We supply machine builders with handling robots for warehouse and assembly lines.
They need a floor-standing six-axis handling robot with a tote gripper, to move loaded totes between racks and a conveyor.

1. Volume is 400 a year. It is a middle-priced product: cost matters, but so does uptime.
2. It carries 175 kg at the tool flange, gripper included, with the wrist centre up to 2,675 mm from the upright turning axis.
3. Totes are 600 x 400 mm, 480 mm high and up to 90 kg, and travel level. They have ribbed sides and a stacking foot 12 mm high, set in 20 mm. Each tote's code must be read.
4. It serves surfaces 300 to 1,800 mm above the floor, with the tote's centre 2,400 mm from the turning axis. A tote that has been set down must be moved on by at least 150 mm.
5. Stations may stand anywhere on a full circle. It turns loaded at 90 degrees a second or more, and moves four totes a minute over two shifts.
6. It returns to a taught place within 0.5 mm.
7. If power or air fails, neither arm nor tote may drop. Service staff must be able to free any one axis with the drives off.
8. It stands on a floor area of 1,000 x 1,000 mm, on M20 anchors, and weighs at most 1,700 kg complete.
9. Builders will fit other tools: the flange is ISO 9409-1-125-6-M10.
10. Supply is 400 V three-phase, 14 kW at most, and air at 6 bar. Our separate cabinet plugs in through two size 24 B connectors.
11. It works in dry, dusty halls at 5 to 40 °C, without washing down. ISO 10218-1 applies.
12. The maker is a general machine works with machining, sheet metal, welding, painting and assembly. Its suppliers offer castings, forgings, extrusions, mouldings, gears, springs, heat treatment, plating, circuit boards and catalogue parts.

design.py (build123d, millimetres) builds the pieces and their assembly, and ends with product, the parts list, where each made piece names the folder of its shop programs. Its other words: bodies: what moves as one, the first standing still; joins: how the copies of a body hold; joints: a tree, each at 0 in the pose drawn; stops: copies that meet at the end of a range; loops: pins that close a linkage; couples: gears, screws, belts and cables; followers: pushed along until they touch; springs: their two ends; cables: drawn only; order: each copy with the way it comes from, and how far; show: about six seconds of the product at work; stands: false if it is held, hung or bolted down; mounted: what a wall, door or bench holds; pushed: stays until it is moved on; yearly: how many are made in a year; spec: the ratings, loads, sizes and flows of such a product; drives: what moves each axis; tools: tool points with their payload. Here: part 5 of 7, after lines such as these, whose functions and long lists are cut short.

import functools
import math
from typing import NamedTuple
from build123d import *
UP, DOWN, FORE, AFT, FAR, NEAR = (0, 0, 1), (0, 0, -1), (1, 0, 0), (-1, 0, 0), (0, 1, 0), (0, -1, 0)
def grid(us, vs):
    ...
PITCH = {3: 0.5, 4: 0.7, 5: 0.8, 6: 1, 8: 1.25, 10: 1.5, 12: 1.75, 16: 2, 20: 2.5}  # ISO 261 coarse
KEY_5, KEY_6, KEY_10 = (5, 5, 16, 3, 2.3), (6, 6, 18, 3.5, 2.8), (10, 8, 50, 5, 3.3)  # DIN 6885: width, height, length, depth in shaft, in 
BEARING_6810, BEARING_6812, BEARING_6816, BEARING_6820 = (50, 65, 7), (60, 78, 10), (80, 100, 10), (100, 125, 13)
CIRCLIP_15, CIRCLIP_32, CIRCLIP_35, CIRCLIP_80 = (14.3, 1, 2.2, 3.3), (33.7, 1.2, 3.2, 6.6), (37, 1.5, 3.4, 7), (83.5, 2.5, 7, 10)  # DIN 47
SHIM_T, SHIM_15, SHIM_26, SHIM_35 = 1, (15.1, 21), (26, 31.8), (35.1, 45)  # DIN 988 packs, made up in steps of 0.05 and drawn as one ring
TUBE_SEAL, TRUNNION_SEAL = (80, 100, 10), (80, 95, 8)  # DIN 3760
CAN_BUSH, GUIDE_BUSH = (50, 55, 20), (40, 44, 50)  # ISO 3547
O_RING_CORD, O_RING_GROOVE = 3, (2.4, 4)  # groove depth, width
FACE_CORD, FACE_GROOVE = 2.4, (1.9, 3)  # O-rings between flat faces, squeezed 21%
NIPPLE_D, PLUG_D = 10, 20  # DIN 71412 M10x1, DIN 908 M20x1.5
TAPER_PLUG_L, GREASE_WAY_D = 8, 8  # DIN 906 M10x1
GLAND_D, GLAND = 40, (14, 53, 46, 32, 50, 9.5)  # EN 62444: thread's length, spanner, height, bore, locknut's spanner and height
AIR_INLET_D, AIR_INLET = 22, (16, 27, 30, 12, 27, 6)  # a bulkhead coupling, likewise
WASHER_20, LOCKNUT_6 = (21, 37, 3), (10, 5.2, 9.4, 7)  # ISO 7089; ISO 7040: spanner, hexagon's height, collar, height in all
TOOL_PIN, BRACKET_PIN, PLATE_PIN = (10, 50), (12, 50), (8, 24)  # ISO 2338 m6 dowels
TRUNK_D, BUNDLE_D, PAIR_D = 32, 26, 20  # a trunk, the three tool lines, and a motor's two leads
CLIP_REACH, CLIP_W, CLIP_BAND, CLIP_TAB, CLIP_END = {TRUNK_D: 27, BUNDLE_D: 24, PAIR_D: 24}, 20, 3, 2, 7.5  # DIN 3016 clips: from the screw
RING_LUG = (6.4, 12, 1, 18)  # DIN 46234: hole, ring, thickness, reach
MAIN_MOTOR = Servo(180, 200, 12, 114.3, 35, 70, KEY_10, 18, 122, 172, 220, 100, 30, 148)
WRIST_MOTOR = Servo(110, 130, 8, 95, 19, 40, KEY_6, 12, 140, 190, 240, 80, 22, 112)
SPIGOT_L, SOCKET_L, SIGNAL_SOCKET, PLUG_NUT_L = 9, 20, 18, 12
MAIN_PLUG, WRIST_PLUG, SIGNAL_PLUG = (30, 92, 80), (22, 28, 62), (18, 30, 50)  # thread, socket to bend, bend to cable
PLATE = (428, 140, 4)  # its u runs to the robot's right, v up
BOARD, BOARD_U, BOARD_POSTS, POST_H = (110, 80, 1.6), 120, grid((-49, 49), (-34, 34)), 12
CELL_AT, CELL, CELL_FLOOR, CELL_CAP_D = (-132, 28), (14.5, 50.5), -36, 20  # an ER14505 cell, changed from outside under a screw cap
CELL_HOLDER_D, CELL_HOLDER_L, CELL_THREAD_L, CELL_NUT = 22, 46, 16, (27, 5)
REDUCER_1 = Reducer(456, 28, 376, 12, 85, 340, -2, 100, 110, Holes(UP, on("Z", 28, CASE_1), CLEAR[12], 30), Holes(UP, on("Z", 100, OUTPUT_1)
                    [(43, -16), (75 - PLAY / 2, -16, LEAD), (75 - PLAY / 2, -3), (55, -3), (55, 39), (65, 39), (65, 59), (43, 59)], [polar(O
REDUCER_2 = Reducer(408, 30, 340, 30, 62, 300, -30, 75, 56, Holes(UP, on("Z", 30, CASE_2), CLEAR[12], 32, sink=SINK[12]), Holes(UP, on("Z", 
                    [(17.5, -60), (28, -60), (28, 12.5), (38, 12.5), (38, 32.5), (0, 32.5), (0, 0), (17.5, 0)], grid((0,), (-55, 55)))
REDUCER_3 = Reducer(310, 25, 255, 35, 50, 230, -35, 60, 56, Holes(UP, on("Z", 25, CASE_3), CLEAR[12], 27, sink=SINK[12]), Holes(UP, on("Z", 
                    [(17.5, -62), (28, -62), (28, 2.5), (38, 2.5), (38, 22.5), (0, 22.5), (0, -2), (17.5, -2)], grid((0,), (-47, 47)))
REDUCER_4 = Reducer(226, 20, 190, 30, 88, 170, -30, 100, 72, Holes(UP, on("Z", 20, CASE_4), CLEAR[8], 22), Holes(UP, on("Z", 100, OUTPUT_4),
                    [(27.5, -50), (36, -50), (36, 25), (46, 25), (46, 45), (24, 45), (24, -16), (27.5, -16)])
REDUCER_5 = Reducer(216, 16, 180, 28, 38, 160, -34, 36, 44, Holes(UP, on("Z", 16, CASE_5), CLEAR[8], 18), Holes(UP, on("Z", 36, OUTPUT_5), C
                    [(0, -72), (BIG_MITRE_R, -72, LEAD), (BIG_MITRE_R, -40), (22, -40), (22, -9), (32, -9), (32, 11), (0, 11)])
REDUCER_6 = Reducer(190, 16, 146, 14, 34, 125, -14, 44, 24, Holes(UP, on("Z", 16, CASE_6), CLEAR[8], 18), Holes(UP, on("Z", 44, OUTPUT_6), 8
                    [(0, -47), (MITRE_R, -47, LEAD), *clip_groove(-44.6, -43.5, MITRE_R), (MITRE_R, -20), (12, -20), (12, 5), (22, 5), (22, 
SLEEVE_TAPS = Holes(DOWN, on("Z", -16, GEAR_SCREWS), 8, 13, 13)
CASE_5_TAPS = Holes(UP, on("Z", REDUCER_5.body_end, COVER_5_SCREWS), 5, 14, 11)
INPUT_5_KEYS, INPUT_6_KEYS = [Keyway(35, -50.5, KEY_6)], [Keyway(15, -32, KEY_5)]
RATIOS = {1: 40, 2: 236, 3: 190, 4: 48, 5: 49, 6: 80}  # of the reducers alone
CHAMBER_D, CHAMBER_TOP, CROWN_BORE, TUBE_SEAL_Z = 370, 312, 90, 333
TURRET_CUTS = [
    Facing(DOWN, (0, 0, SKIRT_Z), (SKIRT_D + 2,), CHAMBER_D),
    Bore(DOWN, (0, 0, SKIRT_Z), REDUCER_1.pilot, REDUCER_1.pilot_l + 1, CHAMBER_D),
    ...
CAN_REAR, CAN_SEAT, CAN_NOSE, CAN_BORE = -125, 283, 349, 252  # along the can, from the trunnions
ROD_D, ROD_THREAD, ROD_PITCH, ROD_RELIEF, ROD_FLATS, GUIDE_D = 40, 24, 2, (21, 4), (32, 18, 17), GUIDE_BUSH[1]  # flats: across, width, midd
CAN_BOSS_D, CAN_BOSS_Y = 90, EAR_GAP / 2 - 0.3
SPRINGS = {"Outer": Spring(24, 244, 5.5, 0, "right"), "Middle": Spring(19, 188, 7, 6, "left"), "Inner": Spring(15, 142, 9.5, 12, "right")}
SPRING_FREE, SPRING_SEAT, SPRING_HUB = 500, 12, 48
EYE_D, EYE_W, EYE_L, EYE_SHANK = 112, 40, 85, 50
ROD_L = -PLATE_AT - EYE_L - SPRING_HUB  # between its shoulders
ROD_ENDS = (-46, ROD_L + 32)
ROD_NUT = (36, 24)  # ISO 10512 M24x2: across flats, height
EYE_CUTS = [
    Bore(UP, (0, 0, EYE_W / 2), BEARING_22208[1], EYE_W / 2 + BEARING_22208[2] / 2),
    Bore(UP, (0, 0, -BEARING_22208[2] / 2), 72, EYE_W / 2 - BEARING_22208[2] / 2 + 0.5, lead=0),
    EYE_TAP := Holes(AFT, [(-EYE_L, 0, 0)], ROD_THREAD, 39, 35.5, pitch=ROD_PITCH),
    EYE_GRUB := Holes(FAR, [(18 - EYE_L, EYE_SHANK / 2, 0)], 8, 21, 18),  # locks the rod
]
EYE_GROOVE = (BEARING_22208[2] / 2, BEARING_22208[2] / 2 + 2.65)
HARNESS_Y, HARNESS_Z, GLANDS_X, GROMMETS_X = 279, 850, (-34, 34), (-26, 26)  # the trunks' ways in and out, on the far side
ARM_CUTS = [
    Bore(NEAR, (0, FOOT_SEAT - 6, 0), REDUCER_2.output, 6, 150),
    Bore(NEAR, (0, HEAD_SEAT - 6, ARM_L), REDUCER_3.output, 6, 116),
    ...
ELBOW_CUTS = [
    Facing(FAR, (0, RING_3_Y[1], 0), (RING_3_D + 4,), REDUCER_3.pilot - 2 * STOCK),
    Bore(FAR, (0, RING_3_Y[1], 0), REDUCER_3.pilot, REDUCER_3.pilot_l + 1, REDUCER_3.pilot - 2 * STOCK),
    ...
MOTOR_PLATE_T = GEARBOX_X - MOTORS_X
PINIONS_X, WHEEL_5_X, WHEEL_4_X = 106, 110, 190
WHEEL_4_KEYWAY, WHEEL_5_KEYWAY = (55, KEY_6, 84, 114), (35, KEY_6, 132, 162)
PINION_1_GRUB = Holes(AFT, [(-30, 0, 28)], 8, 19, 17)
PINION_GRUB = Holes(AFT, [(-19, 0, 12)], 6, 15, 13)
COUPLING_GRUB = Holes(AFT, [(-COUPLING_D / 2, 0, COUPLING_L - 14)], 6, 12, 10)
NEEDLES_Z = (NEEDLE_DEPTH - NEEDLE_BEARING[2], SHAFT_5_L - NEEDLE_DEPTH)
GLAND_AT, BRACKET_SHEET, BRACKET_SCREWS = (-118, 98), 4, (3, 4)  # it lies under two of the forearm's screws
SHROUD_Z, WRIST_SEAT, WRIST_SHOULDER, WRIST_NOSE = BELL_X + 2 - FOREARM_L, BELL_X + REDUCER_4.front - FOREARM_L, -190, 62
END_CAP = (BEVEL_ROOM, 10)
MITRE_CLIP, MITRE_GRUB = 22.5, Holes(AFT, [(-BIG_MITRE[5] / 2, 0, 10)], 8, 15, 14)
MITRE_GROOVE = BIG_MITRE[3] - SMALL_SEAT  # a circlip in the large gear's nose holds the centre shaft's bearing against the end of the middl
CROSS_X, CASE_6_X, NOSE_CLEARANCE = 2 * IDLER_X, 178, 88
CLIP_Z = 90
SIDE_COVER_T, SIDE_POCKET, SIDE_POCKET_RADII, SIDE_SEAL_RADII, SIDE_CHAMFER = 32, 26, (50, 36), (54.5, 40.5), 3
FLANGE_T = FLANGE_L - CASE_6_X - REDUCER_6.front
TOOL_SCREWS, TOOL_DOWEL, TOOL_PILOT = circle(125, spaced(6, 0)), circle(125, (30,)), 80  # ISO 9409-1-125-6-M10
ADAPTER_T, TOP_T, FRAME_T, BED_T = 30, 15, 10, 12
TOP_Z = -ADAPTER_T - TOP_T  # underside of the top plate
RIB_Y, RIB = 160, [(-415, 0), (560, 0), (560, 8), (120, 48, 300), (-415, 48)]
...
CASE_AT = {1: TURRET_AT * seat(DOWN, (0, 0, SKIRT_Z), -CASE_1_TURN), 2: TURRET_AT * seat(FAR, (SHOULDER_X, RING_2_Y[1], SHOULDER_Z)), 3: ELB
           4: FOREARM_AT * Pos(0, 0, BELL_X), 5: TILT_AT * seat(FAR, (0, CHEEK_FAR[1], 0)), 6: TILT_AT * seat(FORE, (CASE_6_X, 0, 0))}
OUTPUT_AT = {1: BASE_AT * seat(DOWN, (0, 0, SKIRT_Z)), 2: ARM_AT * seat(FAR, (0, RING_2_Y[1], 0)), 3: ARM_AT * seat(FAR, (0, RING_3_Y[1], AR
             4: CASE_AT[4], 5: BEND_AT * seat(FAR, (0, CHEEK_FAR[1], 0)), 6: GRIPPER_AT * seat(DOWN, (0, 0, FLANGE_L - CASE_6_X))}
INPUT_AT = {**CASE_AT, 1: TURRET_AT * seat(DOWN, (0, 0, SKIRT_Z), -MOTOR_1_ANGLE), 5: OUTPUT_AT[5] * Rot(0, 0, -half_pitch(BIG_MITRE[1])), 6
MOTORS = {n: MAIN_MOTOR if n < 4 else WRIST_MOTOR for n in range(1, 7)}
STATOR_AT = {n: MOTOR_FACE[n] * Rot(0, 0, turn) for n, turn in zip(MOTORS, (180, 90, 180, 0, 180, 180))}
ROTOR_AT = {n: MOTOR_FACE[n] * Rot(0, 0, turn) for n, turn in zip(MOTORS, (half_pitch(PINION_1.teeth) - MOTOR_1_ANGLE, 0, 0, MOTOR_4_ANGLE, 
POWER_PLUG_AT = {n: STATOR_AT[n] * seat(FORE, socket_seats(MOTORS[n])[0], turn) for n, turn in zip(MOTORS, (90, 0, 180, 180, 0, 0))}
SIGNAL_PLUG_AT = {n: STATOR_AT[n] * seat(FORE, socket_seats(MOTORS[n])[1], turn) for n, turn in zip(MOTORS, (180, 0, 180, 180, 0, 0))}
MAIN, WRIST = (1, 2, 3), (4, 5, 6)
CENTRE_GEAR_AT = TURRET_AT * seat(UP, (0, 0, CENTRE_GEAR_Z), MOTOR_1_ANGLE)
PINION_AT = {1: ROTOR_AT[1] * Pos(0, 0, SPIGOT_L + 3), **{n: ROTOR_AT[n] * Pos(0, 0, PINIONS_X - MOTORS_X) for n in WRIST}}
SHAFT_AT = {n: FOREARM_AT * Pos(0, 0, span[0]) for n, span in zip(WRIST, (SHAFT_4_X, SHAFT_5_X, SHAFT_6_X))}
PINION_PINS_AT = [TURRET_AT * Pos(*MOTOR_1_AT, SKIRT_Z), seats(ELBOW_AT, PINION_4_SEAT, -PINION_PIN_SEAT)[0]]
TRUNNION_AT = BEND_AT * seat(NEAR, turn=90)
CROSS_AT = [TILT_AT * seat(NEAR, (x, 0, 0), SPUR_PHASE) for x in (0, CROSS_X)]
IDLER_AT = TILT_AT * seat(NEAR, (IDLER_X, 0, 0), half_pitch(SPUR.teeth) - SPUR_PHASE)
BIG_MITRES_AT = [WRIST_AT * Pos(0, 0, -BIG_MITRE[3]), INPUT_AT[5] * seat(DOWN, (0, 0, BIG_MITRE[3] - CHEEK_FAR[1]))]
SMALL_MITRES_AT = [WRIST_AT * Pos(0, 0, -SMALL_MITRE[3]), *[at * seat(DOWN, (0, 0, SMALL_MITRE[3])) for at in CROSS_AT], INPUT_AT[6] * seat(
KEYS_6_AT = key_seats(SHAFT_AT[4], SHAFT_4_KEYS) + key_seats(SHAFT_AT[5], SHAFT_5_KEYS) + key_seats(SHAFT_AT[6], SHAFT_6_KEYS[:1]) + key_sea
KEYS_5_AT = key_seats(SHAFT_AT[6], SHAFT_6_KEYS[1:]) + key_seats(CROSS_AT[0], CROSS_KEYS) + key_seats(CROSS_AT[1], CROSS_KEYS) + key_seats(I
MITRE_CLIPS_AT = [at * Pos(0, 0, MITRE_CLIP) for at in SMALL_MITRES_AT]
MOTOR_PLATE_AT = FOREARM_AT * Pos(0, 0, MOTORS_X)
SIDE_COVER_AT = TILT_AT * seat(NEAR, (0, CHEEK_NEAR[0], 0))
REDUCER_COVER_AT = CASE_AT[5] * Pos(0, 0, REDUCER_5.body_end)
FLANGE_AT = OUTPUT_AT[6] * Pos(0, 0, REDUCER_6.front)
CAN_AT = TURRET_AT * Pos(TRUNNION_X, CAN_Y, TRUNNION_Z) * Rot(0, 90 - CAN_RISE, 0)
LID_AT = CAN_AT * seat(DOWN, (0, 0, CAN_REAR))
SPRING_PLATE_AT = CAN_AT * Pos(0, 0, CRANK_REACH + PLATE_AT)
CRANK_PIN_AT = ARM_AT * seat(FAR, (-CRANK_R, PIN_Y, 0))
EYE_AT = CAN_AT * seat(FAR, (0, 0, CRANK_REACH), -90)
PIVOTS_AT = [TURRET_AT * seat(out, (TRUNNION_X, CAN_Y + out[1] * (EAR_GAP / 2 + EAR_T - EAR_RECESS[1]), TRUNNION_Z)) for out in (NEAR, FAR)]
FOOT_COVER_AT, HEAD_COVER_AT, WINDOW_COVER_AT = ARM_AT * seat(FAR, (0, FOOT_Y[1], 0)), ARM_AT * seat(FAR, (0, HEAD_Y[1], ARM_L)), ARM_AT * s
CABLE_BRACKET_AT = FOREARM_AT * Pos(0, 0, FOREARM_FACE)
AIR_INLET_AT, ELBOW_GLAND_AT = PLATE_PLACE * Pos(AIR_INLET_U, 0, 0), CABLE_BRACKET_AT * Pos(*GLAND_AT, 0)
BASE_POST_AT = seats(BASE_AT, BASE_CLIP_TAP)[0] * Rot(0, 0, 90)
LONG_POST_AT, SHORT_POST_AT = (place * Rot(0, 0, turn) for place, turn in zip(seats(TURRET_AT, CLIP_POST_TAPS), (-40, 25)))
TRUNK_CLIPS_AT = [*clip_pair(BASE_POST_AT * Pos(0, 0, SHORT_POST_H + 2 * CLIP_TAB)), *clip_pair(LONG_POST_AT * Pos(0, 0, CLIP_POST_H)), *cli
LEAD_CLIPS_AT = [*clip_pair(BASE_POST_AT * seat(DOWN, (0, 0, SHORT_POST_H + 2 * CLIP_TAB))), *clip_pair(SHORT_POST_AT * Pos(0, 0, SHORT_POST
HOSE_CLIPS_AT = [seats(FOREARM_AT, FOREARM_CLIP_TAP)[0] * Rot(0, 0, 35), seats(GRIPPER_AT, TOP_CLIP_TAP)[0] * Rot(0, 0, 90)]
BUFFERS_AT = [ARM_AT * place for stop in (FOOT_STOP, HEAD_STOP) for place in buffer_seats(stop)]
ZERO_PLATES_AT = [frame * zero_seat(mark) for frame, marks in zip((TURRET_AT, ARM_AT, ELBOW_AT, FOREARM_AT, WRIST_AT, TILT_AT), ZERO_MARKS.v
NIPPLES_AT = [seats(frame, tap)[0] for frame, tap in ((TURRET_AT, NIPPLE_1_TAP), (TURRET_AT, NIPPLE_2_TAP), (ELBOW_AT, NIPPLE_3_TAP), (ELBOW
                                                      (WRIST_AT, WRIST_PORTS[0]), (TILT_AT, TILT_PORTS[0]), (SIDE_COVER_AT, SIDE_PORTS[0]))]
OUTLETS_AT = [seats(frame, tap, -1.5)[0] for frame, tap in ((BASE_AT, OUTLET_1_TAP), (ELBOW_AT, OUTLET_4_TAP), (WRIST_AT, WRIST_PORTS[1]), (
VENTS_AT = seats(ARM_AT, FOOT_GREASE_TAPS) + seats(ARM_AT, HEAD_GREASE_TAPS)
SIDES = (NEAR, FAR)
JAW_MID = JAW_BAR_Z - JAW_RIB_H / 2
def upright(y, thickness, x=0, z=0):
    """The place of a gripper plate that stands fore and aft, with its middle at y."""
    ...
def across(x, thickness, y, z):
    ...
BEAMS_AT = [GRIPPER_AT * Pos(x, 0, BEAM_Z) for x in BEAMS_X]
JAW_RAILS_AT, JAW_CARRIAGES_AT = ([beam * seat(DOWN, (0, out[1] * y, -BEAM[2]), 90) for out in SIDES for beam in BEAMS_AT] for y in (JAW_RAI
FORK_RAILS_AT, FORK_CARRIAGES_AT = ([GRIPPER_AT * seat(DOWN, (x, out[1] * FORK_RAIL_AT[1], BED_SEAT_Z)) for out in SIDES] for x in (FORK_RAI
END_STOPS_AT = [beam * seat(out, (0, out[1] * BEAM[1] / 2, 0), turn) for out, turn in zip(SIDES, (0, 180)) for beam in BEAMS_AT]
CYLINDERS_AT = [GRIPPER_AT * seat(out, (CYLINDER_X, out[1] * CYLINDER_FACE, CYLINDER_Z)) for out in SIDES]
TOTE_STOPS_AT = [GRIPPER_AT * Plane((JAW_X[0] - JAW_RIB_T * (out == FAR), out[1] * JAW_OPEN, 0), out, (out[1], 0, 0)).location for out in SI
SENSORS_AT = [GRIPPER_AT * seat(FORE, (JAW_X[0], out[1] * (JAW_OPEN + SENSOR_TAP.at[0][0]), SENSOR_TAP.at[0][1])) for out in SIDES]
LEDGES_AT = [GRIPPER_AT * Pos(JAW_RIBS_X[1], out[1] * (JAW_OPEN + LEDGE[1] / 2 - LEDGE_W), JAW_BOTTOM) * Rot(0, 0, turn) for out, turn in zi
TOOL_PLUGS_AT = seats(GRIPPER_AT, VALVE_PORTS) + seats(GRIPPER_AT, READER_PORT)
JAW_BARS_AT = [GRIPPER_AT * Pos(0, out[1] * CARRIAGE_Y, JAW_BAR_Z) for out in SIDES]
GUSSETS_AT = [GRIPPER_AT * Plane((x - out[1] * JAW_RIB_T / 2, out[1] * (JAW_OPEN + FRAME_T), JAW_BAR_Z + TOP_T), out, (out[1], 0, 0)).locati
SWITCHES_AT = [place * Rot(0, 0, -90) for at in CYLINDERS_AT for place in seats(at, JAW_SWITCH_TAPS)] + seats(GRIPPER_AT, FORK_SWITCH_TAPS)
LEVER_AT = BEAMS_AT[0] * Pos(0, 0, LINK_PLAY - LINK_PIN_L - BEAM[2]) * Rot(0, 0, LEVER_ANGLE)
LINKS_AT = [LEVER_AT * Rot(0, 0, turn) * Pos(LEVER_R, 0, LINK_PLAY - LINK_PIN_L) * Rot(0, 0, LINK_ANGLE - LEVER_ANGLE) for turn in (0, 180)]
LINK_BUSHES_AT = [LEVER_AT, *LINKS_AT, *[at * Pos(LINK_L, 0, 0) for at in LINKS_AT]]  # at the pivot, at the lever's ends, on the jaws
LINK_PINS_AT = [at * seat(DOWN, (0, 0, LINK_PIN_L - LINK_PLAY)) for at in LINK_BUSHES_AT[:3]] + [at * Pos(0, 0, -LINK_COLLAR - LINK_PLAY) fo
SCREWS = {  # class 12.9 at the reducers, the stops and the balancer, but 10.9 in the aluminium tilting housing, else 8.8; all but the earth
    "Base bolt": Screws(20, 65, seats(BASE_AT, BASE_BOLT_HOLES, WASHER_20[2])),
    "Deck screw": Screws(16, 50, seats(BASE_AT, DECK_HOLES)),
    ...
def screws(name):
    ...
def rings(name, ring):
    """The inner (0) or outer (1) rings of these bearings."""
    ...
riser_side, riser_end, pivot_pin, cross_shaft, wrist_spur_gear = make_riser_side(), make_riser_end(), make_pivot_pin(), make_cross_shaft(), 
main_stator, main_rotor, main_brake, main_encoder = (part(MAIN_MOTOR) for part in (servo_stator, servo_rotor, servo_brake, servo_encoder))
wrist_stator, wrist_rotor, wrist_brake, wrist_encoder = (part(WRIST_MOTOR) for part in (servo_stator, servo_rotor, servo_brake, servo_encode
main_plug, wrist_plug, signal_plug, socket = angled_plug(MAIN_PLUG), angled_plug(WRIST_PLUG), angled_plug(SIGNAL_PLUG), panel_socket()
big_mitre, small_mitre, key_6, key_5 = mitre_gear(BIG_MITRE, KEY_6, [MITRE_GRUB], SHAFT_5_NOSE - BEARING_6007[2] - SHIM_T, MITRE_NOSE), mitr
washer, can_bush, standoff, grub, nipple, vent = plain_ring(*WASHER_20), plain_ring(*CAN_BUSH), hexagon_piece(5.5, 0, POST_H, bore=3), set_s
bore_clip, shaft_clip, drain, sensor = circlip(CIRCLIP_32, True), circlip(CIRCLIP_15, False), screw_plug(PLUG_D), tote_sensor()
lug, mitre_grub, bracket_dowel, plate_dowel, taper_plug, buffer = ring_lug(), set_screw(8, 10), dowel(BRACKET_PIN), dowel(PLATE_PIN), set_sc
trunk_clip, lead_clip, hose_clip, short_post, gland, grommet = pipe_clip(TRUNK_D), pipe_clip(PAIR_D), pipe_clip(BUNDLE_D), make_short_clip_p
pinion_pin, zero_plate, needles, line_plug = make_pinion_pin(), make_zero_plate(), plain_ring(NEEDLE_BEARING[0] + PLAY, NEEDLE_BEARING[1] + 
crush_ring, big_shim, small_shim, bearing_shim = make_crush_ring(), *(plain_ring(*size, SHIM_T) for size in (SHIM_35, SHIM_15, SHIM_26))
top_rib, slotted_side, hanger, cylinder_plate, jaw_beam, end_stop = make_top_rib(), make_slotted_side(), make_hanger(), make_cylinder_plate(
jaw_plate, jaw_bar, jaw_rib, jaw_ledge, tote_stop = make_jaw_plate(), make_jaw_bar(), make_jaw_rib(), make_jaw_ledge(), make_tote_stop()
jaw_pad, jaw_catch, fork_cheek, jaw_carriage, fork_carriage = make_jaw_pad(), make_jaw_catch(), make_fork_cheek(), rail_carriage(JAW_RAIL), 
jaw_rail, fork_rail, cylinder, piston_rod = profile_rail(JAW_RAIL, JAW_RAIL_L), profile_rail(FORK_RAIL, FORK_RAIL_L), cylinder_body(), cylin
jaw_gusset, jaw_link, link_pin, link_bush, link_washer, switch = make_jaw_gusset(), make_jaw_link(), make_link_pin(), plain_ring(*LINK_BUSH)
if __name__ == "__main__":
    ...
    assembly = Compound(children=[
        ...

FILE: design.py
        BOARD_AT * make_brake_release_board(),  # Brake release board-1
        *[place * lug for place in EARTH_LUGS_AT],  # Earth lug
        EARTH_LUGS_AT[1] * Pos(0, 0, RING_LUG[2]) * locknut(LOCKNUT_6, 6),  # Earth nut-1
        TURRET_AT * make_turret(),  # Turret-1
        TURRET_AT * seat(DOWN, (0, 0, TUBE_SEAL_Z + TUBE_SEAL[2] + 1)) * lip_seal(TUBE_SEAL),  # Tube seal-1
        *[place * zero_plate for place in ZERO_PLATES_AT],  # Zero plate
        *[place * buffer for place in BUFFERS_AT],  # Buffer
        *[place * pinion_pin for place in PINION_PINS_AT],  # Pinion pin
        CENTRE_GEAR_AT * make_centre_gear(),  # Centre gear-1
        PINION_AT[1] * make_turret_pinion(),  # Turret pinion-1
        seats(PINION_AT[1], PINION_1_GRUB, -0.5)[0] * set_screw(8, 12),  # Turret pinion set screw-1
        *[seats(TURRET_AT, tap)[0] * drain for tap in (DRAIN_1_TAP, FILL_1_TAP)],  # Drain plug
        LONG_POST_AT * make_clip_post(),  # Clip post-1
        *[place * short_post for place in (BASE_POST_AT, SHORT_POST_AT)],  # Short clip post
        *[place * trunk_clip for place in TRUNK_CLIPS_AT],  # Trunk clip
        *[place * lead_clip for place in LEAD_CLIPS_AT],  # Lead clip
        *[place * hose_clip for place in HOSE_CLIPS_AT],  # Hose clip
        TURRET_AT * make_balancer_bracket(),  # Balancer bracket-1
        *[place * bracket_dowel for place in seats(TURRET_AT, BRACKET_PIN_SEATS, -22)],  # Bracket dowel
        *[place * pivot_pin for place in PIVOTS_AT],  # Pivot pin
        CAN_AT * make_balancer_can(),  # Balancer can-1
        *[CAN_AT * seat(out, (0, out[1] * (CAN_BOSS_Y - CAN_BUSH[2] - 0.5), 0)) * can_bush for out in SIDES],  # Can bush
        CAN_AT * Pos(0, 0, CAN_NOSE - GUIDE_BUSH[2] - 1) * plain_ring(*GUIDE_BUSH),  # Guide bush-1
        LID_AT * make_can_lid(),  # Can lid-1
        SPRING_PLATE_AT * make_spring_plate(),  # Spring plate-1
        SPRING_PLATE_AT * Pos(0, 0, SPRING_SEAT + SPRINGS["Outer"].step) * make_outer_spring(),  # Outer spring-1
        SPRING_PLATE_AT * Pos(0, 0, SPRING_SEAT + SPRINGS["Middle"].step) * make_middle_spring(),  # Middle spring-1
        SPRING_PLATE_AT * Pos(0, 0, SPRING_SEAT + SPRINGS["Inner"].step) * make_inner_spring(),  # Inner spring-1
        SPRING_PLATE_AT * Pos(0, 0, SPRING_HUB) * make_balancer_rod(),  # Balancer rod-1
        SPRING_PLATE_AT * Pos(0, 0, 30 - ROD_NUT[1]) * hexagon_piece(ROD_NUT[0], 0, ROD_NUT[1], bore=ROD_THREAD),  # Rod nut-1
        EYE_AT * make_rod_eye(),  # Rod eye-1
        seats(EYE_AT, EYE_GRUB, ROD_THREAD / 2 + 10 - EYE_SHANK / 2)[0] * mitre_grub,  # Eye set screw-1
        EYE_AT * Pos(0, 0, EYE_GROOVE[0]) * circlip(CIRCLIP_80, True),  # Eye circlip-1
        ARM_AT * make_lower_arm(),  # Lower arm-1
        *[place * gland for place in seats(ARM_AT, TRUNK_TAPS)],  # Arm gland
        CRANK_PIN_AT * make_crank_pin(),  # Crank pin-1
        CRANK_PIN_AT * make_eye_spacer(),  # Eye spacer-1
        seats(ARM_AT, CRANK_GRUB, -12)[0] * set_screw(8, 25),  # Crank set screw-1
        FOOT_COVER_AT * make_foot_cover(),  # Foot cover-1
        *[place * grommet for place in pattern(FOOT_COVER_AT, 0, grid(GROMMETS_X, (0,)))],  # Grommet
        HEAD_COVER_AT * make_head_cover(),  # Head cover-1
        WINDOW_COVER_AT * make_window_cover(),  # Window cover-1
        *[place * nipple for place in NIPPLES_AT],  # Grease nipple
        *[place * vent for place in VENTS_AT],  # Vent plug
        *[place * taper_plug for place in OUTLETS_AT],  # Grease plug
        ELBOW_AT * make_elbow_housing(),  # Elbow housing-1
        MOTOR_PLATE_AT * make_motor_plate(),  # Motor plate-1
        MOTOR_PLATE_AT * Pos(0, 0, MOTOR_PLATE_T - FACE_GROOVE[0] / 2) * laid_o_ring(motor_plate_seal_line()),  # Motor plate O-ring-1
        *[place * plate_dowel for place in seats(ELBOW_AT, PLATE_PIN_SEATS, -PLATE_PIN[1] / 2)],  # Plate dowel
        FOREARM_AT * make_forearm(),  # Forearm-1
        CABLE_BRACKET_AT * make_cable_bracket(),  # Cable bracket-1
        ELBOW_GLAND_AT * Pos(0, 0, BRACKET_SHEET) * gland,  # Elbow gland-1
        ELBOW_GLAND_AT * gland_nut(GLAND_D, GLAND),  # Elbow gland nut-1
        PINION_AT[4] * make_long_pinion(),  # Long pinion-1
        PINION_AT[5] * make_short_pinion(),  # Short pinion-1
        PINION_AT[6] * make_coupling(),  # Coupling-1
        *[seats(PINION_AT[n], PINION_GRUB, -1.5)[0] * grub for n in WRIST[:2]],  # Pinion set screw
        seats(PINION_AT[6], COUPLING_GRUB, -0.5)[0] * set_screw(6, 6),  # Coupling set screw-1
        FOREARM_AT * Pos(0, 0, WHEEL_4_X) * make_roll_wheel(),  # Roll wheel-1
        FOREARM_AT * Pos(0, 0, WHEEL_5_X) * make_bend_wheel(),  # Bend wheel-1
        SHAFT_AT[4] * make_outer_shaft(),  # Outer shaft-1
        SHAFT_AT[5] * make_middle_shaft(),  # Middle shaft-1
        SHAFT_AT[6] * make_centre_shaft(),  # Centre shaft-1
        *[SHAFT_AT[5] * Pos(0, 0, z) * needles for z in NEEDLES_Z],  # Needle bearing
        *[place * key_6 for place in KEYS_6_AT],  # Large key
        *[place * key_5 for place in KEYS_5_AT],  # Small key
        WRIST_AT * make_wrist_body(),  # Wrist body-1
        WRIST_AT * Pos(0, 0, WRIST_NOSE - END_CAP[1]) * sealing_cap(),  # End cap-1
        TRUNNION_AT * make_wrist_trunnion(),  # Wrist trunnion-1
        TILT_AT * make_tilting_housing(),  # Tilting housing-1
        TRUNNION_AT * Pos(0, 0, CLIP_Z - BEARING_6816[2] - TRUNNION_SEAL[2] - 2) * lip_seal(TRUNNION_SEAL),  # Trunnion seal-1
        *[place * big_mitre for place in BIG_MITRES_AT],  # Large mitre gear
        *[seats(place, MITRE_GRUB, -2.5)[0] * mitre_grub for place in BIG_MITRES_AT],  # Mitre set screw
        *[place * small_mitre for place in SMALL_MITRES_AT],  # Small mitre gear
        *[place * Pos(0, 0, -SHIM_T) * big_shim for place in BIG_MITRES_AT],  # Large shim
        *[place * Pos(0, 0, z - SHIM_T) * small_shim for z in (0, MITRE_CLIP) for place in SMALL_MITRES_AT],  # Small shim
        *[place * Pos(0, 0, CLIP_Z - SHIM_T) * bearing_shim for place in CROSS_AT],  # Bearing shim
        BIG_MITRES_AT[0] * Pos(0, 0, MITRE_GROOVE) * circlip(CIRCLIP_35, True),  # Mitre circlip-1
        *[place * cross_shaft for place in CROSS_AT],  # Cross shaft
        *[place * Pos(0, 0, CLIP_Z) * wrist_spur_gear for place in CROSS_AT],  # Wrist spur gear
        IDLER_AT * make_idler_pin(),  # Idler pin-1
        IDLER_AT * Pos(0, 0, CLIP_Z) * make_idler_gear(),  # Idler gear-1
        *[place * Pos(0, 0, CLIP_Z) * bore_clip for place in CROSS_AT],  # Bore circlip
        *[place * shaft_clip for place in [*[at * Pos(0, 0, z) for at, z in zip([*CROSS_AT, IDLER_AT], (113, 113, 109))], *MITRE_CLIPS_AT]],  # Shaft circlip
        SIDE_COVER_AT * make_side_cover(),  # Side cover-1
        SIDE_COVER_AT * Pos(0, 0, FACE_GROOVE[0] / 2) * laid_o_ring(two_circles(*SIDE_SEAL_RADII, CROSS_X)),  # Side cover O-ring-1
        REDUCER_COVER_AT * make_reducer_cover(),  # Reducer cover-1
        FLANGE_AT * make_tool_flange(),  # Tool flange-1
        *[STATOR_AT[n] * main_stator for n in MAIN],  # Main motor stator
        *[ROTOR_AT[n] * main_rotor for n in MAIN],  # Main motor rotor
        *[STATOR_AT[n] * main_brake for n in MAIN],  # Main motor brake
        *[STATOR_AT[n] * main_encoder for n in MAIN],  # Main motor encoder
        *[STATOR_AT[n] * Pos(0, 0, SPIGOT_L / 2) * o_ring(MAIN_MOTOR.spigot) for n in MAIN],  # Main motor O-ring
        *[POWER_PLUG_AT[n] * main_plug for n in MAIN],  # Main power plug
        *[STATOR_AT[n] * wrist_stator for n in WRIST],  # Wrist motor stator
        *[ROTOR_AT[n] * wrist_rotor for n in WRIST],  # Wrist motor rotor
        *[STATOR_AT[n] * wrist_brake for n in WRIST],  # Wrist motor brake
        *[STATOR_AT[n] * wrist_encoder for n in WRIST],  # Wrist motor encoder
        *[STATOR_AT[n] * Pos(0, 0, SPIGOT_L / 2) * o_ring(WRIST_MOTOR.spigot) for n in WRIST],  # Wrist motor O-ring
        *[POWER_PLUG_AT[n] * wrist_plug for n in WRIST],  # Wrist power plug
        *[SIGNAL_PLUG_AT[n] * signal_plug for n in MOTORS],  # Signal plug
        CASE_AT[1] * reducer_case(REDUCER_1),  # Turret reducer case-1
        OUTPUT_AT[1] * reducer_output(REDUCER_1),  # Turret reducer output-1
        INPUT_AT[1] * turned_piece(REDUCER_1.input, [SLEEVE_TAPS]),  # Turret reducer input-1
        CASE_AT[1] * Pos(0, 0, -REDUCER_1.pilot_l / 2) * o_ring(REDUCER_1.pilot),  # Turret reducer O-ring-1
        CASE_AT[2] * reducer_case(REDUCER_2),  # Shoulder reducer case-1
        OUTPUT_AT[2] * reducer_output(REDUCER_2),  # Shoulder reducer output-1
        INPUT_AT[2] * keyed_input(REDUCER_2, MAIN_MOTOR.shaft, KEY_10),  # Shoulder reducer input-1
        CASE_AT[2] * Pos(0, 0, -REDUCER_2.pilot_l / 2) * o_ring(REDUCER_2.pilot),  # Shoulder reducer O-ring-1
        CASE_AT[3] * reducer_case(REDUCER_3),  # Elbow reducer case-1
        OUTPUT_AT[3] * reducer_output(REDUCER_3),  # Elbow reducer output-1
        INPUT_AT[3] * keyed_input(REDUCER_3, MAIN_MOTOR.shaft, KEY_10),  # Elbow reducer input-1
        CASE_AT[3] * Pos(0, 0, -REDUCER_3.pilot_l / 2) * o_ring(REDUCER_3.pilot),  # Elbow reducer O-ring-1

        CASE_AT[4] * reducer_case(REDUCER_4),  # Roll reducer case-1
        OUTPUT_AT[4] * reducer_output(REDUCER_4),  # Roll reducer output-1
        INPUT_AT[4] * keyed_input(REDUCER_4, *WHEEL_4_KEYWAY[:2]),  # Roll reducer input-1
        CASE_AT[4] * Pos(0, 0, -REDUCER_4.pilot_l / 2) * o_ring(REDUCER_4.pilot),  # Roll reducer O-ring-1
        CASE_AT[5] * reducer_case(REDUCER_5, [CASE_5_TAPS]),  # Bend reducer case-1
        OUTPUT_AT[5] * reducer_output(REDUCER_5),  # Bend reducer output-1
        INPUT_AT[5] * turned_piece(REDUCER_5.input, keyways=INPUT_5_KEYS),  # Bend reducer input-1
        CASE_AT[5] * Pos(0, 0, -REDUCER_5.pilot_l / 2) * o_ring(REDUCER_5.pilot),  # Bend reducer O-ring-1
        CASE_AT[6] * reducer_case(REDUCER_6),  # Flange reducer case-1
        OUTPUT_AT[6] * reducer_output(REDUCER_6),  # Flange reducer output-1
        INPUT_AT[6] * turned_piece(REDUCER_6.input, keyways=INPUT_6_KEYS),  # Flange reducer input-1
        CASE_AT[6] * Pos(0, 0, -REDUCER_6.pilot_l / 2) * o_ring(REDUCER_6.pilot),  # Flange reducer O-ring-1
        *rings("Centre gear bearing", 0),  # Centre gear bearing inner ring
        *rings("Centre gear bearing", 1),  # Centre gear bearing outer ring
        *rings("Eye bearing", 0),  # Eye bearing inner ring
        *rings("Eye bearing", 1),  # Eye bearing outer ring
        *rings("Thin bearing", 0),  # Thin bearing inner ring
        *rings("Thin bearing", 1),  # Thin bearing outer ring
        *rings("Bend wheel bearing", 0),  # Bend wheel bearing inner ring
        *rings("Bend wheel bearing", 1),  # Bend wheel bearing outer ring
        *rings("Hub bearing", 0),  # Hub bearing inner ring
        *rings("Hub bearing", 1),  # Hub bearing outer ring
        *rings("Pinion bearing", 0),  # Pinion bearing inner ring
        *rings("Pinion bearing", 1),  # Pinion bearing outer ring
        *rings("Middle shaft bearing", 0),  # Middle shaft bearing inner ring
        *rings("Middle shaft bearing", 1),  # Middle shaft bearing outer ring
        *rings("Centre shaft bearing", 0),  # Centre shaft bearing inner ring
        *rings("Centre shaft bearing", 1),  # Centre shaft bearing outer ring
        *rings("Wrist bearing", 0),  # Wrist bearing inner ring
        *rings("Wrist bearing", 1),  # Wrist bearing outer ring
        GRIPPER_AT * make_gripper_adapter(),  # Gripper adapter-1
        FLANGE_AT * Pos(*TOOL_DOWEL[0], FLANGE_T - 10) * dowel(TOOL_PIN),  # Tool dowel-1
        GRIPPER_AT * make_top_plate(),  # Top plate-1
        *[upright(out[1] * RIB_Y, FRAME_T, z=-ADAPTER_T) * top_rib for out in SIDES],  # Top rib
        *[upright(out[1] * (SIDE_Y - FRAME_T / 2), FRAME_T, z=TOP_Z) * slotted_side for out in SIDES],  # Slotted side
        across(CROSS_BAR[0], FRAME_T, 0, CROSS_BAR[1]) * make_cross_bar(),  # Cross bar-1
        GRIPPER_AT * make_deck_plate(),  # Deck plate-1
        *[across(x, FRAME_T, 0, DECK_PLATE_Z - HANGER[1] / 2) * hanger for x in HANGERS_X],  # Hanger
        GRIPPER_AT * make_bed_plate(),  # Bed plate-1
        *[upright(out[1] * (CYLINDER_FACE - CYLINDER[1] - CYLINDER_PLATE[2] / 2), CYLINDER_PLATE[2], CYLINDER_X, CYLINDER_Z) * cylinder_plate for out in SIDES],  # Cylinder plate
        across(CYLINDER_X, FRAME_T, 0, TOP_Z - CYLINDER_PLATE[1] / 2) * make_cylinder_web(),  # Cylinder web-1
        *[place * jaw_beam for place in BEAMS_AT],  # Jaw beam
        *[place * end_stop for place in END_STOPS_AT],  # End stop
        *[place * jaw_rail for place in JAW_RAILS_AT],  # Jaw rail
        *[place * jaw_carriage for place in JAW_CARRIAGES_AT],  # Jaw carriage
        *[place * cylinder for place in CYLINDERS_AT],  # Jaw cylinder
        *[place * piston_rod for place in CYLINDERS_AT],  # Jaw cylinder rod
        *[upright(out[1] * (JAW_OPEN + FRAME_T / 2), FRAME_T) * jaw_plate for out in SIDES],  # Jaw plate
        *[place * jaw_bar for place in JAW_BARS_AT],  # Jaw bar
        *[across(x, JAW_RIB_T, out[1] * CARRIAGE_Y, JAW_MID) * jaw_rib for out in SIDES for x in JAW_RIBS_X],  # Jaw rib
        *[place * jaw_ledge for place in LEDGES_AT],  # Jaw ledge
        *[place * jaw_gusset for place in GUSSETS_AT],  # Jaw gusset
        *[upright(out[1] * (JAW_OPEN - JAW_PAD[2] / 2), JAW_PAD[2], JAW_RIBS_X[1], z) * jaw_pad for out in SIDES for z in JAW_PADS_Z],  # Jaw pad
        *[across(JAW_RIBS_X[2], JAW_RIB_T, out[1] * (JAW_OPEN - JAW_CATCH_W / 2), z) * jaw_catch for out in SIDES for z in JAW_PADS_Z],  # Jaw catch
        *[place * tote_stop for place in TOTE_STOPS_AT],  # Tote stop
        *[place * sensor for place in SENSORS_AT],  # Tote sensor
        LEVER_AT * make_jaw_lever(),  # Jaw lever-1
        *[place * jaw_link for place in LINKS_AT],  # Jaw link
        *[place * link_bush for place in LINK_BUSHES_AT],  # Link bush
        *[place * link_pin for place in LINK_PINS_AT],  # Link pin
        *[place * Pos(0, 0, LINK_PIN_L) * link_washer for place in LINK_PINS_AT],  # Link washer
        *[place * switch for place in SWITCHES_AT],  # Cylinder switch
        *[place * fork_rail for place in FORK_RAILS_AT],  # Fork rail
        *[place * fork_carriage for place in FORK_CARRIAGES_AT],  # Fork carriage
        GRIPPER_AT * rodless_barrel(),  # Rodless cylinder-1
        GRIPPER_AT * rodless_slider(),  # Rodless cylinder slider-1
        GRIPPER_AT * make_fork(),  # Fork-1
        *[upright(out[1] * (FORK_W - FORK_T) / 2, FORK_T) * fork_cheek for out in SIDES],  # Fork cheek
        GRIPPER_AT * hung_box(VALVE_BLOCK, VALVE_AT, DECK_PLATE_Z, VALVE_TAPS, VALVE_PORTS),  # Valve block-1
        GRIPPER_AT * hung_box(READER, READER_AT, BED_Z, READER_HOLES, READER_PORT),  # Code reader-1
        TOOL_PLUGS_AT[0] * line_plug,  # Air coupling-1
        *[place * line_plug for place in TOOL_PLUGS_AT[1:]],  # Tool plug
        *screws("Base bolt"),  # Base bolt
        *screws("Deck screw"),  # Deck screw
        *screws("Stop cap screw"),  # Stop cap screw
        *screws("Swing stop screw"),  # Swing stop screw
        *screws("Crush ring screw"),  # Crush ring screw
        *screws("Base clip screw"),  # Base clip screw
        *screws("Plate screw"),  # Plate screw
        *screws("Socket screw"),  # Socket screw
        *screws("Post screw"),  # Post screw
        *screws("Board screw"),  # Board screw
        *screws("Earth screw"),  # Earth screw
        *screws("Earth stud"),  # Earth stud
        *screws("Turret screw"),  # Turret screw
        *screws("Centre gear screw"),  # Centre gear screw
        *screws("Clip post screw"),  # Clip post screw
        *screws("Short post screw"),  # Short post screw
        *screws("Turret motor screw"),  # Turret motor screw
        *screws("Shoulder motor screw"),  # Shoulder motor screw
        *screws("Shoulder case screw"),  # Shoulder case screw
        *screws("Arm foot screw"),  # Arm foot screw
        *screws("Arm head screw"),  # Arm head screw
        *screws("Buffer screw"),  # Buffer screw
        *screws("Foot cover screw"),  # Foot cover screw
        *screws("Head cover screw"),  # Head cover screw
        *screws("Window screw"),  # Window screw
        *screws("Bracket screw"),  # Bracket screw
        *screws("Pivot screw"),  # Pivot screw
        *screws("Lid screw"),  # Lid screw
        *screws("Elbow case screw"),  # Elbow case screw
        *screws("Elbow motor screw"),  # Elbow motor screw
        *screws("Motor plate screw"),  # Motor plate screw
        *screws("Clip screw"),  # Clip screw
        *screws("Wrist motor screw"),  # Wrist motor screw
        *screws("Forearm screw"),  # Forearm screw
        *screws("Cable bracket screw"),  # Cable bracket screw
        *screws("Roll case screw"),  # Roll case screw
        *screws("Wrist body screw"),  # Wrist body screw
        *screws("Bend case screw"),  # Bend case screw
        *screws("Bend output screw"),  # Bend output screw
        *screws("Reducer cover screw"),  # Reducer cover screw
        *screws("Trunnion screw"),  # Trunnion screw
        *screws("Side cover screw"),  # Side cover screw
        *screws("Flange case screw"),  # Flange case screw
        *screws("Flange screw"),  # Flange screw
        *screws("Tool screw"),  # Tool screw
        *screws("Beam screw"),  # Beam screw
        *screws("Jaw rail screw"),  # Jaw rail screw
        *screws("Fork rail screw"),  # Fork rail screw
        *screws("End stop screw"),  # End stop screw
        *screws("Cylinder screw"),  # Cylinder screw
        *screws("Near jaw screw"),  # Near jaw screw
        *screws("Far jaw screw"),  # Far jaw screw
        *screws("Tote stop screw"),  # Tote stop screw
        *screws("Rod screw"),  # Rod screw
        *screws("Link screw"),  # Link screw
        *screws("Switch screw"),  # Switch screw
        *screws("Rodless cylinder screw"),  # Rodless cylinder screw
        *screws("Fork screw"),  # Fork screw
        *screws("Slider screw"),  # Slider screw
        *screws("Valve screw"),  # Valve screw
        *screws("Reader screw"),  # Reader screw
    ])


# ================================================================ the product
YELLOW, WHITE, GREY, BLACK, STEEL = "#e8a800 paint", "#eceef0 paint", "#70757c paint", "#17181b paint", "ground steel"
IRON, LIGHT_CAST, MILD, GEAR_STEEL, ALLOY, C45, ALUMINIUM, PLATE_ALUMINIUM = ("ductile iron", "aluminium A356", "mild steel S235", "case-hardening steel 16MnCr5", "alloy steel 42CrMo4", "steel C45",
                                                                             "aluminium 6061-T6", "aluminium 5052-H32")
SHAFT_STEEL, RUBBER = "hardened shaft steel", "rubber NBR"
AXES = {1: "Turret", 2: "Shoulder", 3: "Elbow", 4: "Roll", 5: "Bend", 6: "Flange"}


def numbers(vector):
    return [round(v, 4) + 0.0 for v in vector]


def point(frame, at=(0, 0, 0)):
    return numbers((frame * Pos(at)).position)


def heading(frame, way=UP):
    return [round(v, 7) + 0.0 for v in (frame * Pos(way)).position - frame.position]


def copies(name, *which):
    """The names of a piece's copies: those listed, or all the screws of a set."""
    return [f"{name}-{k}" for k in which or range(1, len(SCREWS[name].places) + 1)]


def one(*names):
    return [f"{name}-1" for name in names]


def fasteners(*names):
    return [copy for name in names for copy in copies(name)]


def motor_part(part, n):
    return f"{'Main' if n in MAIN else 'Wrist'} motor {part}-{(n - 1) % 3 + 1}"


def plugs(n):
    return [f"{'Main' if n in MAIN else 'Wrist'} power plug-{(n - 1) % 3 + 1}", f"Signal plug-{n}"]


def motor_case(*axes):
    return [copy for n in axes for copy in [motor_part(part, n) for part in ("stator", "brake", "encoder", "O-ring")] + plugs(n)]


def reducer_parts(n, *parts):
    return [f"{AXES[n]} reducer {part}-1" for part in parts]


def inner(name, *which):
    return copies(f"{name} inner ring", *which or (1,))


def outer(name, *which):
    return copies(f"{name} outer ring", *which or (1,))


def thread(male, d, pitch, start, stop):
    return {"male": male, "d": d, "pitch": pitch, "from": numbers(start), "to": numbers(stop)}


def tapped(*sets):
    return [thread(False, holes.d, holes.pitch or PITCH[holes.d], at, Vector(at) - Vector(holes.out) * holes.thread) for holes in sets for at in holes.at if holes.thread]


def made(material, finish, *names, **more):
    return {name: {"folder": name.lower().replace(" ", "_"), "material": material, "finish": finish, **more} for name in names}


def bought(name, material, finish, grams, **more):
    return {"bought": name, "material": material, "finish": finish, "grams": grams, **more}


def motor_pieces(kind, motor, name, grams):
    power, signal = (Vector(tip) for tip in socket_seats(motor))
    back = Vector(PLUG_NUT_L + 3, 0, 0)
    return {f"{kind} motor stator": bought(name, "aluminium", BLACK, grams[0], threads=[thread(True, motor.socket, 1, power, power - back)]),
            f"{kind} motor rotor": bought(name, "steel", STEEL, grams[1]),
            f"{kind} motor brake": bought(name, "steel", "blackened steel", grams[2]),
            f"{kind} motor encoder": bought(name, "aluminium", BLACK, grams[3], threads=[thread(True, SIGNAL_SOCKET, 1, signal, signal - back)]),
            f"{kind} motor O-ring": o_ring_piece(motor.spigot)}


def o_ring_piece(spigot):
    return {"bought": f"ORING {o_ring_bore(spigot):g}x{O_RING_CORD}", "material": "rubber NBR"}


def plug_piece(name, size, grams):
    return bought(name, "zinc", "#2a2c30 paint", grams, threads=[thread(False, size[0], 1, (0, 0, -PLUG_NUT_L), (0, 0, 0))])


def reducer_pieces(n, kind, torque, grams, case=(), sleeve=()):
    name = f"{kind} cycloidal reducer {RATIOS[n]}:1, {torque} N m, {'with main bearing and lip seal' if n in MAIN else 'with main bearing, grease-filled and sealed'}"
    return {f"{AXES[n]} reducer case": bought(name, "steel", YELLOW, grams[0], threads=tapped(*case)),
            f"{AXES[n]} reducer output": bought(name, "steel", "blackened steel", grams[1], threads=tapped(REDUCERS[n].output_holes)),
            f"{AXES[n]} reducer input": bought(name, "steel", STEEL, grams[2], threads=tapped(*sleeve)),
            f"{AXES[n]} reducer O-ring": o_ring_piece(REDUCERS[n].pilot)}


def bearing_pieces(piece, name, *grams):
    return {f"{piece} {ring} ring": bought(name, "bearing steel", STEEL, g) for ring, g in zip(("inner", "outer"), grams)}


def gland_pieces(piece, d, size, name, material, finish, grams):
    return {piece: bought(name, material, finish, grams[0], threads=[thread(True, d, 1.5, (0, 0, 0), (0, 0, -size[0]))]),
            f"{piece} nut": bought(name, material, finish, grams[1], threads=[thread(False, d, 1.5, (0, 0, 0), (0, 0, -size[5]))])}


def rail_pieces(piece, rail, length, kind, grams):
    """grams: of a millimetre of rail, and of the carriage."""
    name = f"profile rail and carriage {kind}, {length} long"
    return {f"{piece} rail": bought(name, "bearing steel", STEEL, round(grams[0] * length)), f"{piece} carriage": bought(name, "bearing steel", STEEL, grams[1], threads=tapped(rail.taps))}


PANEL_HOLDER = "panel holder M22x1.5 for one AA cell, with locknut, sprung contacts, screw cap and plugged lead"
JAW_CYLINDER, RODLESS = "compact air cylinder ISO 21287, bore 50, stroke 50, magnetic piston, 1178 N at 6 bar", f"rodless air cylinder 40 x {FORK_STROKE}, magnetically coupled, with switch rail, 750 N at 6 bar"
PAINTED_OVER = ("Window screw", "Foot cover screw", "Head cover screw", "Pivot screw", "Lid screw", "Forearm screw", "Wrist body screw", "Side cover screw", "Reducer cover screw")
PIECES = {
    **made(MILD, GREY, "Riser foot", "Riser side", "Riser end", "Riser top"),
    **made(IRON, YELLOW, "Base", "Balancer bracket", "Balancer can", "Lower arm", "Elbow housing", "Forearm", "Wrist body"),
    **made(f"{IRON} EN-GJS-500-14", YELLOW, "Turret"),
    **made(LIGHT_CAST, YELLOW, "Tilting housing"),
    **made(MILD, YELLOW, "Connector plate", "Can lid", "Foot cover", "Head cover", "Window cover", "Cable bracket", "Swing stop", "Crush ring"),
    **made(ALUMINIUM, YELLOW, "Motor plate", "Side cover", "Reducer cover"),
    **made(C45, YELLOW, "Pivot pin", "Clip post"),
    **made(C45, "zinc steel", "Stop cap", "Stop bush", "Short clip post"),
    **made(C45, "blackened steel", "Cable tube", "Spring plate", "Eye spacer", "Coupling", "Wrist trunnion", "Idler pin", "Pinion pin", "Link pin"),
    **made(C45, YELLOW, "Rod eye", threads=tapped(EYE_TAP)),
    **made(ALLOY, "chrome", "Balancer rod", threads=[thread(True, ROD_THREAD, ROD_PITCH, (0, 0, start), (0, 0, stop)) for start, stop in zip((-ROD_RELIEF[1], ROD_L + ROD_RELIEF[1]), ROD_ENDS)]),
    **made(ALLOY, STEEL, "Crank pin", "Outer shaft", "Middle shaft", "Cross shaft", "Tool flange"),
    **made(SHAFT_STEEL, STEEL, "Centre shaft"),
    **made(GEAR_STEEL, STEEL, "Centre gear", "Turret pinion", "Long pinion", "Short pinion", "Roll wheel", "Bend wheel", "Wrist spur gear", "Idler gear"),
    **made("spring steel", BLACK, "Outer spring", "Middle spring", "Inner spring"),
    **made("FR4", "green plastic", "Brake release board"),
    **made(ALUMINIUM, "aluminium", "Gripper adapter", "Jaw beam"),
    **made(PLATE_ALUMINIUM, WHITE, "Top plate", "Top rib", "Slotted side", "Cross bar", "Deck plate", "Hanger", "Bed plate", "Cylinder plate", "End stop", "Jaw plate", "Jaw bar", "Jaw rib", "Jaw ledge", "Jaw catch", "Tote stop",
           "Cylinder web", "Jaw gusset", "Jaw link", "Fork", "Fork cheek"),
    **made(PLATE_ALUMINIUM, "aluminium", "Zero plate"),
    **made(RUBBER, "black rubber", "Jaw pad"),
    **made(MILD, WHITE, "Jaw lever"),
    **motor_pieces("Main", MAIN_MOTOR, "AC servo motor 5.5 kW 400 V, 35 N m rated at 1500 rpm, 3000 rpm at most, with thermal protector, 24 V brake 50 N m and absolute encoder", (17000, 6500, 3500, 700)),
    **motor_pieces("Wrist", WRIST_MOTOR, "AC servo motor 2 kW 400 V, 9.5 N m rated at 2000 rpm, 3000 rpm at most, with thermal protector, 24 V brake 12 N m and absolute encoder", (5600, 2000, 1100, 400)),
    "Main power plug": plug_piece("angled motor plug M30, keyed, 3 + PE + 2 poles, 46 A", MAIN_PLUG, 320),
    "Wrist power plug": plug_piece("angled motor plug M22, keyed, 3 + PE + 2 poles, 23 A", WRIST_PLUG, 130),
    "Signal plug": plug_piece("angled encoder plug M18, keyed, 7 poles", SIGNAL_PLUG, 70),
    **reducer_pieces(1, "hollow", 4000, (24000, 52000, 4000), sleeve=[SLEEVE_TAPS]),
    **reducer_pieces(2, "two-stage", 7000, (20000, 42000, 1600)),
    **reducer_pieces(3, "two-stage", 4000, (9500, 26000, 1400)),
    **reducer_pieces(4, "hollow", 980, (7000, 14000, 1600)),
    **reducer_pieces(5, "two-stage", 1000, (3800, 8200, 1000), case=[CASE_5_TAPS]),
    **reducer_pieces(6, "two-stage", 600, (2900, 4400, 350)),
    "Large mitre gear": bought("mitre gear module 3, 30 teeth, bore 35 with keyway, circlip groove and M8 tap, case-hardened and lapped", "hardened steel", STEEL, 640, threads=tapped(MITRE_GRUB)),
    "Small mitre gear": bought("mitre gear module 2, 20 teeth, bore 15 with keyway, case-hardened and lapped", "hardened steel", STEEL, 85),
    **bearing_pieces("Centre gear bearing", "thin section bearing 100 x 125 x 13, radial, sealed, 18.3 kN", 127, 180),
    **bearing_pieces("Thin bearing", "thin section bearing 80 x 100 x 10, radial, sealed, 15 kN", 63, 90),
    **bearing_pieces("Bend wheel bearing", "thin section bearing 60 x 78 x 10, radial, sealed, 11.4 kN", 43, 62),
    **bearing_pieces("Hub bearing", "thin section bearing 50 x 65 x 7, radial, sealed, 6.8 kN", 21, 31),
    **bearing_pieces("Eye bearing", "spherical roller bearing BS2-2208-2RS, 40 x 80 x 28, sealed and greased, 96 kN", 190, 380),
    **bearing_pieces("Middle shaft bearing", "ball bearing 6007-2RS, 35 x 62 x 14, 16 kN", 55, 100),
    **{f"{piece} {ring} ring": {"bought": name} for piece, name in (("Pinion bearing", "BEARING 6204"), ("Centre shaft bearing", "BEARING 6202"), ("Wrist bearing", "BEARING 6002")) for ring in ("inner", "outer")},
    "Can bush": bought("wrapped composite bush 50 x 55 x 20", "mild steel strip with sintered bronze and PTFE lining", "tin-plated steel", 62),
    "Guide bush": bought("wrapped composite bush 40 x 44 x 50", "mild steel strip with sintered bronze and PTFE lining", "tin-plated steel", 99),
    "Link bush": bought("wrapped composite bush 12 x 14 x 10", "mild steel strip with sintered bronze and PTFE lining", "tin-plated steel", 3),
    "Needle bearing": bought("drawn cup needle bearing HK1816-2RS, 18 x 24 x 16, sealed, 8.1 kN", "bearing steel", STEEL, 18),
    "Buffer": bought("polyurethane stop block 50 x 40 x 50, 95 Shore A, counterbored for M6", "rubber", "#e9e2cc plastic", 115),
    "Tube seal": bought("rotary shaft seal 80 x 100 x 10, type A, nbr", "rubber", "black rubber", 62),
    "Trunnion seal": bought("rotary shaft seal 80 x 95 x 8, type A, nbr", "rubber", "black rubber", 36),
    "End cap": bought("sealing end cap 100 x 10, rubber-covered steel, nbr", "rubber", "black rubber", 85),
    "Grommet": bought("slit rubber grommet for a 40 mm hole, 40 x 32, 2 mm panel", "rubber", "black rubber", 7, flexible=True),
    "Motor plate O-ring": bought(f"O-ring 262 x {FACE_CORD}, nbr", "rubber NBR", "black rubber", 4.7),
    "Side cover O-ring": bought(f"O-ring 168 x {FACE_CORD}, nbr", "rubber NBR", "black rubber", 3),
    **{f"{name} clip": bought(f"rubber-lined pipe clip DIN 3016-1, {d} x {CLIP_W}", MILD, "zinc steel", d) for name, d in (("Trunk", TRUNK_D), ("Lead", PAIR_D), ("Hose", BUNDLE_D))},
    "Earth lug": bought("ring terminal DIN 46234 6-6", "copper", "tin-plated copper", 2.5),
    "Large key": bought("parallel key DIN6885 A 6 x 6 x 18, steel C45", C45, "bright steel", 4.7),
    "Small key": bought("parallel key DIN6885 A 5 x 5 x 16, steel C45", C45, "bright steel", 2.9),
    "Eye circlip": bought("bore circlip DIN 472 80 x 2.5, groove 83.5 x 2.65", "spring steel", "blackened spring steel", 24),
    "Bore circlip": bought("bore circlip DIN 472 32 x 1.2, groove 33.7 x 1.3", "spring steel", "blackened spring steel", 2.3),
    "Mitre circlip": bought("bore circlip DIN 472 35 x 1.5, groove 37 x 1.6", "spring steel", "blackened spring steel", 3.5),
    **{f"{name} shim": bought(f"shim rings DIN 988 {size}, pack 0.5 to 1.5 thick", "steel", "bright steel", grams) for name, size, grams in (("Large", "35 x 45", 4.9), ("Small", "15 x 21", 1.3), ("Bearing", "26 x 32", 2.1))},
    "Shaft circlip": bought("shaft circlip DIN 471, 15 x 1", "spring steel", "blackened spring steel", 0.7),
    "Rod nut": bought("prevailing-torque hexagon nut ISO 10512 M24x2, class 10", "steel", "zinc steel", 127, threads=[thread(False, ROD_THREAD, ROD_PITCH, (0, 0, 0), (0, 0, ROD_NUT[1]))]),
    "Grease nipple": bought("cone grease nipple DIN 71412 AM10x1", "zinc steel", "zinc steel", 6, threads=[thread(True, NIPPLE_D, 1, (0, 0, 0), (0, 0, -5.5))]),
    "Vent plug": bought("screw plug DIN908 M10x1, steel, hexagon socket 5", MILD, "zinc steel", 7, threads=[thread(True, NIPPLE_D, 1, (0, 0, -1.5), (0, 0, -8))]),
    "Grease plug": bought("taper screw plug DIN906 M10x1, steel, hexagon socket 5", MILD, "zinc steel", 4, threads=[thread(True, NIPPLE_D, 1, (0, 0, 0), (0, 0, -TAPER_PLUG_L))]),
    "Drain plug": bought("screw plug DIN908 M20x1.5, steel, hexagon socket 10", MILD, "zinc steel", 42, threads=[thread(True, PLUG_D, 1.5, (0, 0, -2.25), (0, 0, -14))]),
    **gland_pieces("Air inlet", AIR_INLET_D, AIR_INLET, "bulkhead quick coupling for compressed air, M22x1.5 with locknut, self-closing, 10 bar", "brass", "chrome", (70, 12)),
    **gland_pieces("Elbow gland", GLAND_D, GLAND, "cable gland EN 62444 M40x1.5 with locknut, polyamide", "pa6", "light grey", (80, 10)),
    "Arm gland": gland_pieces("Arm gland", GLAND_D, GLAND, "split cable gland M40x1.5, polyamide", "pa6", "black plastic", (80, 10))["Arm gland"],
    "Power socket": bought("heavy-duty panel socket, size 24 B, keyed, 6 modules: 3 of 3 poles 690 V 40 A, 2 of 6 poles 500 V 16 A, 1 of 12 poles 250 V 10 A", "aluminium", "grey paint", 420),
    "Signal socket": bought("heavy-duty panel socket, size 24 B, keyed, 6 modules: 4 of 12 poles 250 V 10 A with screen clamps, 2 screened bus inserts", "aluminium", "grey paint", 380),
    "Cell holder": bought(PANEL_HOLDER, "pa6", "black plastic", 14, threads=[thread(True, CELL_HOLDER_D, 1.5, (0, 0, 0), (0, 0, -CELL_THREAD_L)), thread(True, CELL_CAP_D, 1, (0, 0, 3), (0, 0, 9))]),
    "Cell holder nut": bought(PANEL_HOLDER, "pa6", "black plastic", 1.5, threads=[thread(False, CELL_HOLDER_D, 1.5, (0, 0, -PLATE[2]), (0, 0, -PLATE[2] - CELL_NUT[1]))]),
    "Cell holder cap": bought(PANEL_HOLDER, "pa6", "black plastic", 5, threads=[thread(False, CELL_CAP_D, 1, (0, 0, 3), (0, 0, 11))]),
    "Backup cell": bought("primary cell ER14505, size AA, 3.6 V 2.4 Ah", "steel", "#5b3f94 plastic", 18),
    "Board post": bought("brass hexagon spacer M3, 12 long, tapped through", "brass", "brass", 2.1, threads=[thread(False, 3, 0.5, (0, 0, z), (0, 0, POST_H / 2)) for z in (0, POST_H)]),
    **rail_pieces("Jaw", JAW_RAIL, JAW_RAIL_L, "25, long block, 32.7 kN, 570 N m static pitch", (3.2, 690)),
    **rail_pieces("Fork", FORK_RAIL, FORK_RAIL_L, "20, standard block, 17.8 kN", (2.2, 300)),
    "Jaw cylinder": bought(JAW_CYLINDER, "aluminium", "aluminium", 695, threads=tapped(JAW_SWITCH_TAPS)),
    "Jaw cylinder rod": bought(JAW_CYLINDER, "stainless steel", "stainless steel", 133, threads=tapped(ROD_END_TAP)),
    "Rodless cylinder": bought(RODLESS, "aluminium", "aluminium", 2000, threads=tapped(FORK_SWITCH_TAPS)),
    "Rodless cylinder slider": bought(RODLESS, "aluminium", BLACK, 900, threads=tapped(SLIDER_TAPS)),
    "Valve block": bought("valve block with dump valve, three 5/3 solenoid valves, pilot-operated check valves, pressure switch and bus node with 8 inputs, 24 V 8 W, 6 bar", "aluminium", "#c4c6c8 paint", 1300, threads=tapped(VALVE_TAPS, VALVE_PORTS)),
    "Code reader": bought("code reader, 24 V 4 W", "aluminium", "#e08a14 paint", 450, threads=tapped(READER_PORT)),
    **{name: bought(kind, "brass", "chrome", 30, threads=[thread(True, TOOL_PLUG[0], 1, (0, 0, 0), (0, 0, -TOOL_PLUG[1]))])
       for name, kind in (("Air coupling", "quick coupling for compressed air, M12x1, with check valve, 10 bar"), ("Tool plug", "cable plug M12x1, keyed, screened, 8 poles, 30 V 2 A"))},
    "Tote sensor": bought("capacitive proximity switch M12x1, 24 V 0.2 W, with locknut", "brass", "chrome", 30, threads=[thread(True, SENSOR_TAP.d, 1, (0, 0, 0), (0, 0, -JAW_RIB_T))]),
    "Cylinder switch": bought("magnetic cylinder sensor, solid state, PNP, 24 V 0.2 W, with plugged lead", "pa6", "#e4e6e8 plastic", 8),
    "Base washer": {"bought": "ISO7089 M20"},
    "Link washer": {"bought": "ISO7089 M8"},
    "Earth nut": {"bought": "ISO7040 M6"},
    **{f"{name} dowel": {"bought": f"ISO2338 {d}x{length}"} for name, (d, length) in (("Tool", TOOL_PIN), ("Base", BRACKET_PIN), ("Bracket", BRACKET_PIN), ("Plate", PLATE_PIN))},
    "Mitre set screw": {"bought": "ISO4026 M8x10"},
    "Eye set screw": {"bought": "ISO4026 M8x10"},
    "Turret pinion set screw": {"bought": "ISO4026 M8x12"},
    "Crank set screw": {"bought": "ISO4026 M8x25"},
    "Pinion set screw": {"bought": "ISO4026 M6x8"},
    "Coupling set screw": {"bought": "ISO4026 M6x6"},
    **{name: {"bought": f"{'ISO7380' if s.button else 'ISO4762'} M{s.d}x{s.length}", "finish": YELLOW if name in PAINTED_OVER else "zinc steel"} for name, s in SCREWS.items()},
}

GRIPPER_FRAME = one("Top plate", "Cross bar", "Deck plate", "Bed plate", "Cylinder web") + [copy for name in ("Top rib", "Slotted side", "Hanger", "Cylinder plate") for copy in copies(name, 1, 2)]


def jaw_weldment(k):
    return [f"{name}-{k}" for name in ("Jaw plate", "Jaw bar", "Jaw ledge")] + copies("Jaw catch", 2 * k - 1, 2 * k) + copies("Jaw rib", 3 * k - 2, 3 * k - 1, 3 * k)


def gussets(k):
    return copies("Jaw gusset", 2 * k - 1, 2 * k)


def link_pins(*which):
    return [copy for name in ("Link pin", "Link washer", "Link screw") for copy in copies(name, *which)]


def jaw(k, screw_set):
    fittings = [f"{name}-{k}" for name in ("Jaw cylinder rod", "Rod screw", "Tote stop", "Tote sensor")] + copies("Tote stop screw")[4 * k - 4:4 * k]
    return jaw_weldment(k) + gussets(k) + link_pins(k + 3) + fittings + copies("Jaw pad", 2 * k - 1, 2 * k) + copies("Jaw carriage", 2 * k - 1, 2 * k) + copies(screw_set)


def cross_train(k):
    return [f"Cross shaft-{k}", f"Wrist spur gear-{k}", f"Small mitre gear-{k + 1}"] + copies("Shaft circlip", k, k + 4) + copies("Small shim", k + 1, k + 5) + copies("Small key", 2 * k, 2 * k + 1) + inner("Wrist bearing", 2 * k - 1, 2 * k)


BODIES = {
    "base": one("Base"),
    "swing stop": one("Swing stop"),
    "turret": one("Turret", "Tube seal", "Balancer bracket", "Clip post", "Clip post screw", "Short post screw", "Zero plate", "Pinion pin") + ["Short clip post-2"] + copies("Trunk clip", 3, 4) + copies("Lead clip", 3, 4)
    + [copy for name in ("Bracket dowel", "Drain plug", "Pivot pin", "Grease nipple") for copy in copies(name, 1, 2)] + outer("Centre gear bearing") + inner("Pinion bearing") + motor_case(1, 2)
    + reducer_parts(1, "case", "O-ring") + reducer_parts(2, "case", "O-ring") + fasteners("Turret screw", "Turret motor screw", "Shoulder motor screw", "Shoulder case screw", "Bracket screw", "Pivot screw"),
    "centre gear": one("Centre gear") + reducer_parts(1, "input") + inner("Centre gear bearing") + fasteners("Centre gear screw"),
    "rotor 1": [motor_part("rotor", 1)] + one("Turret pinion", "Turret pinion set screw") + outer("Pinion bearing"),
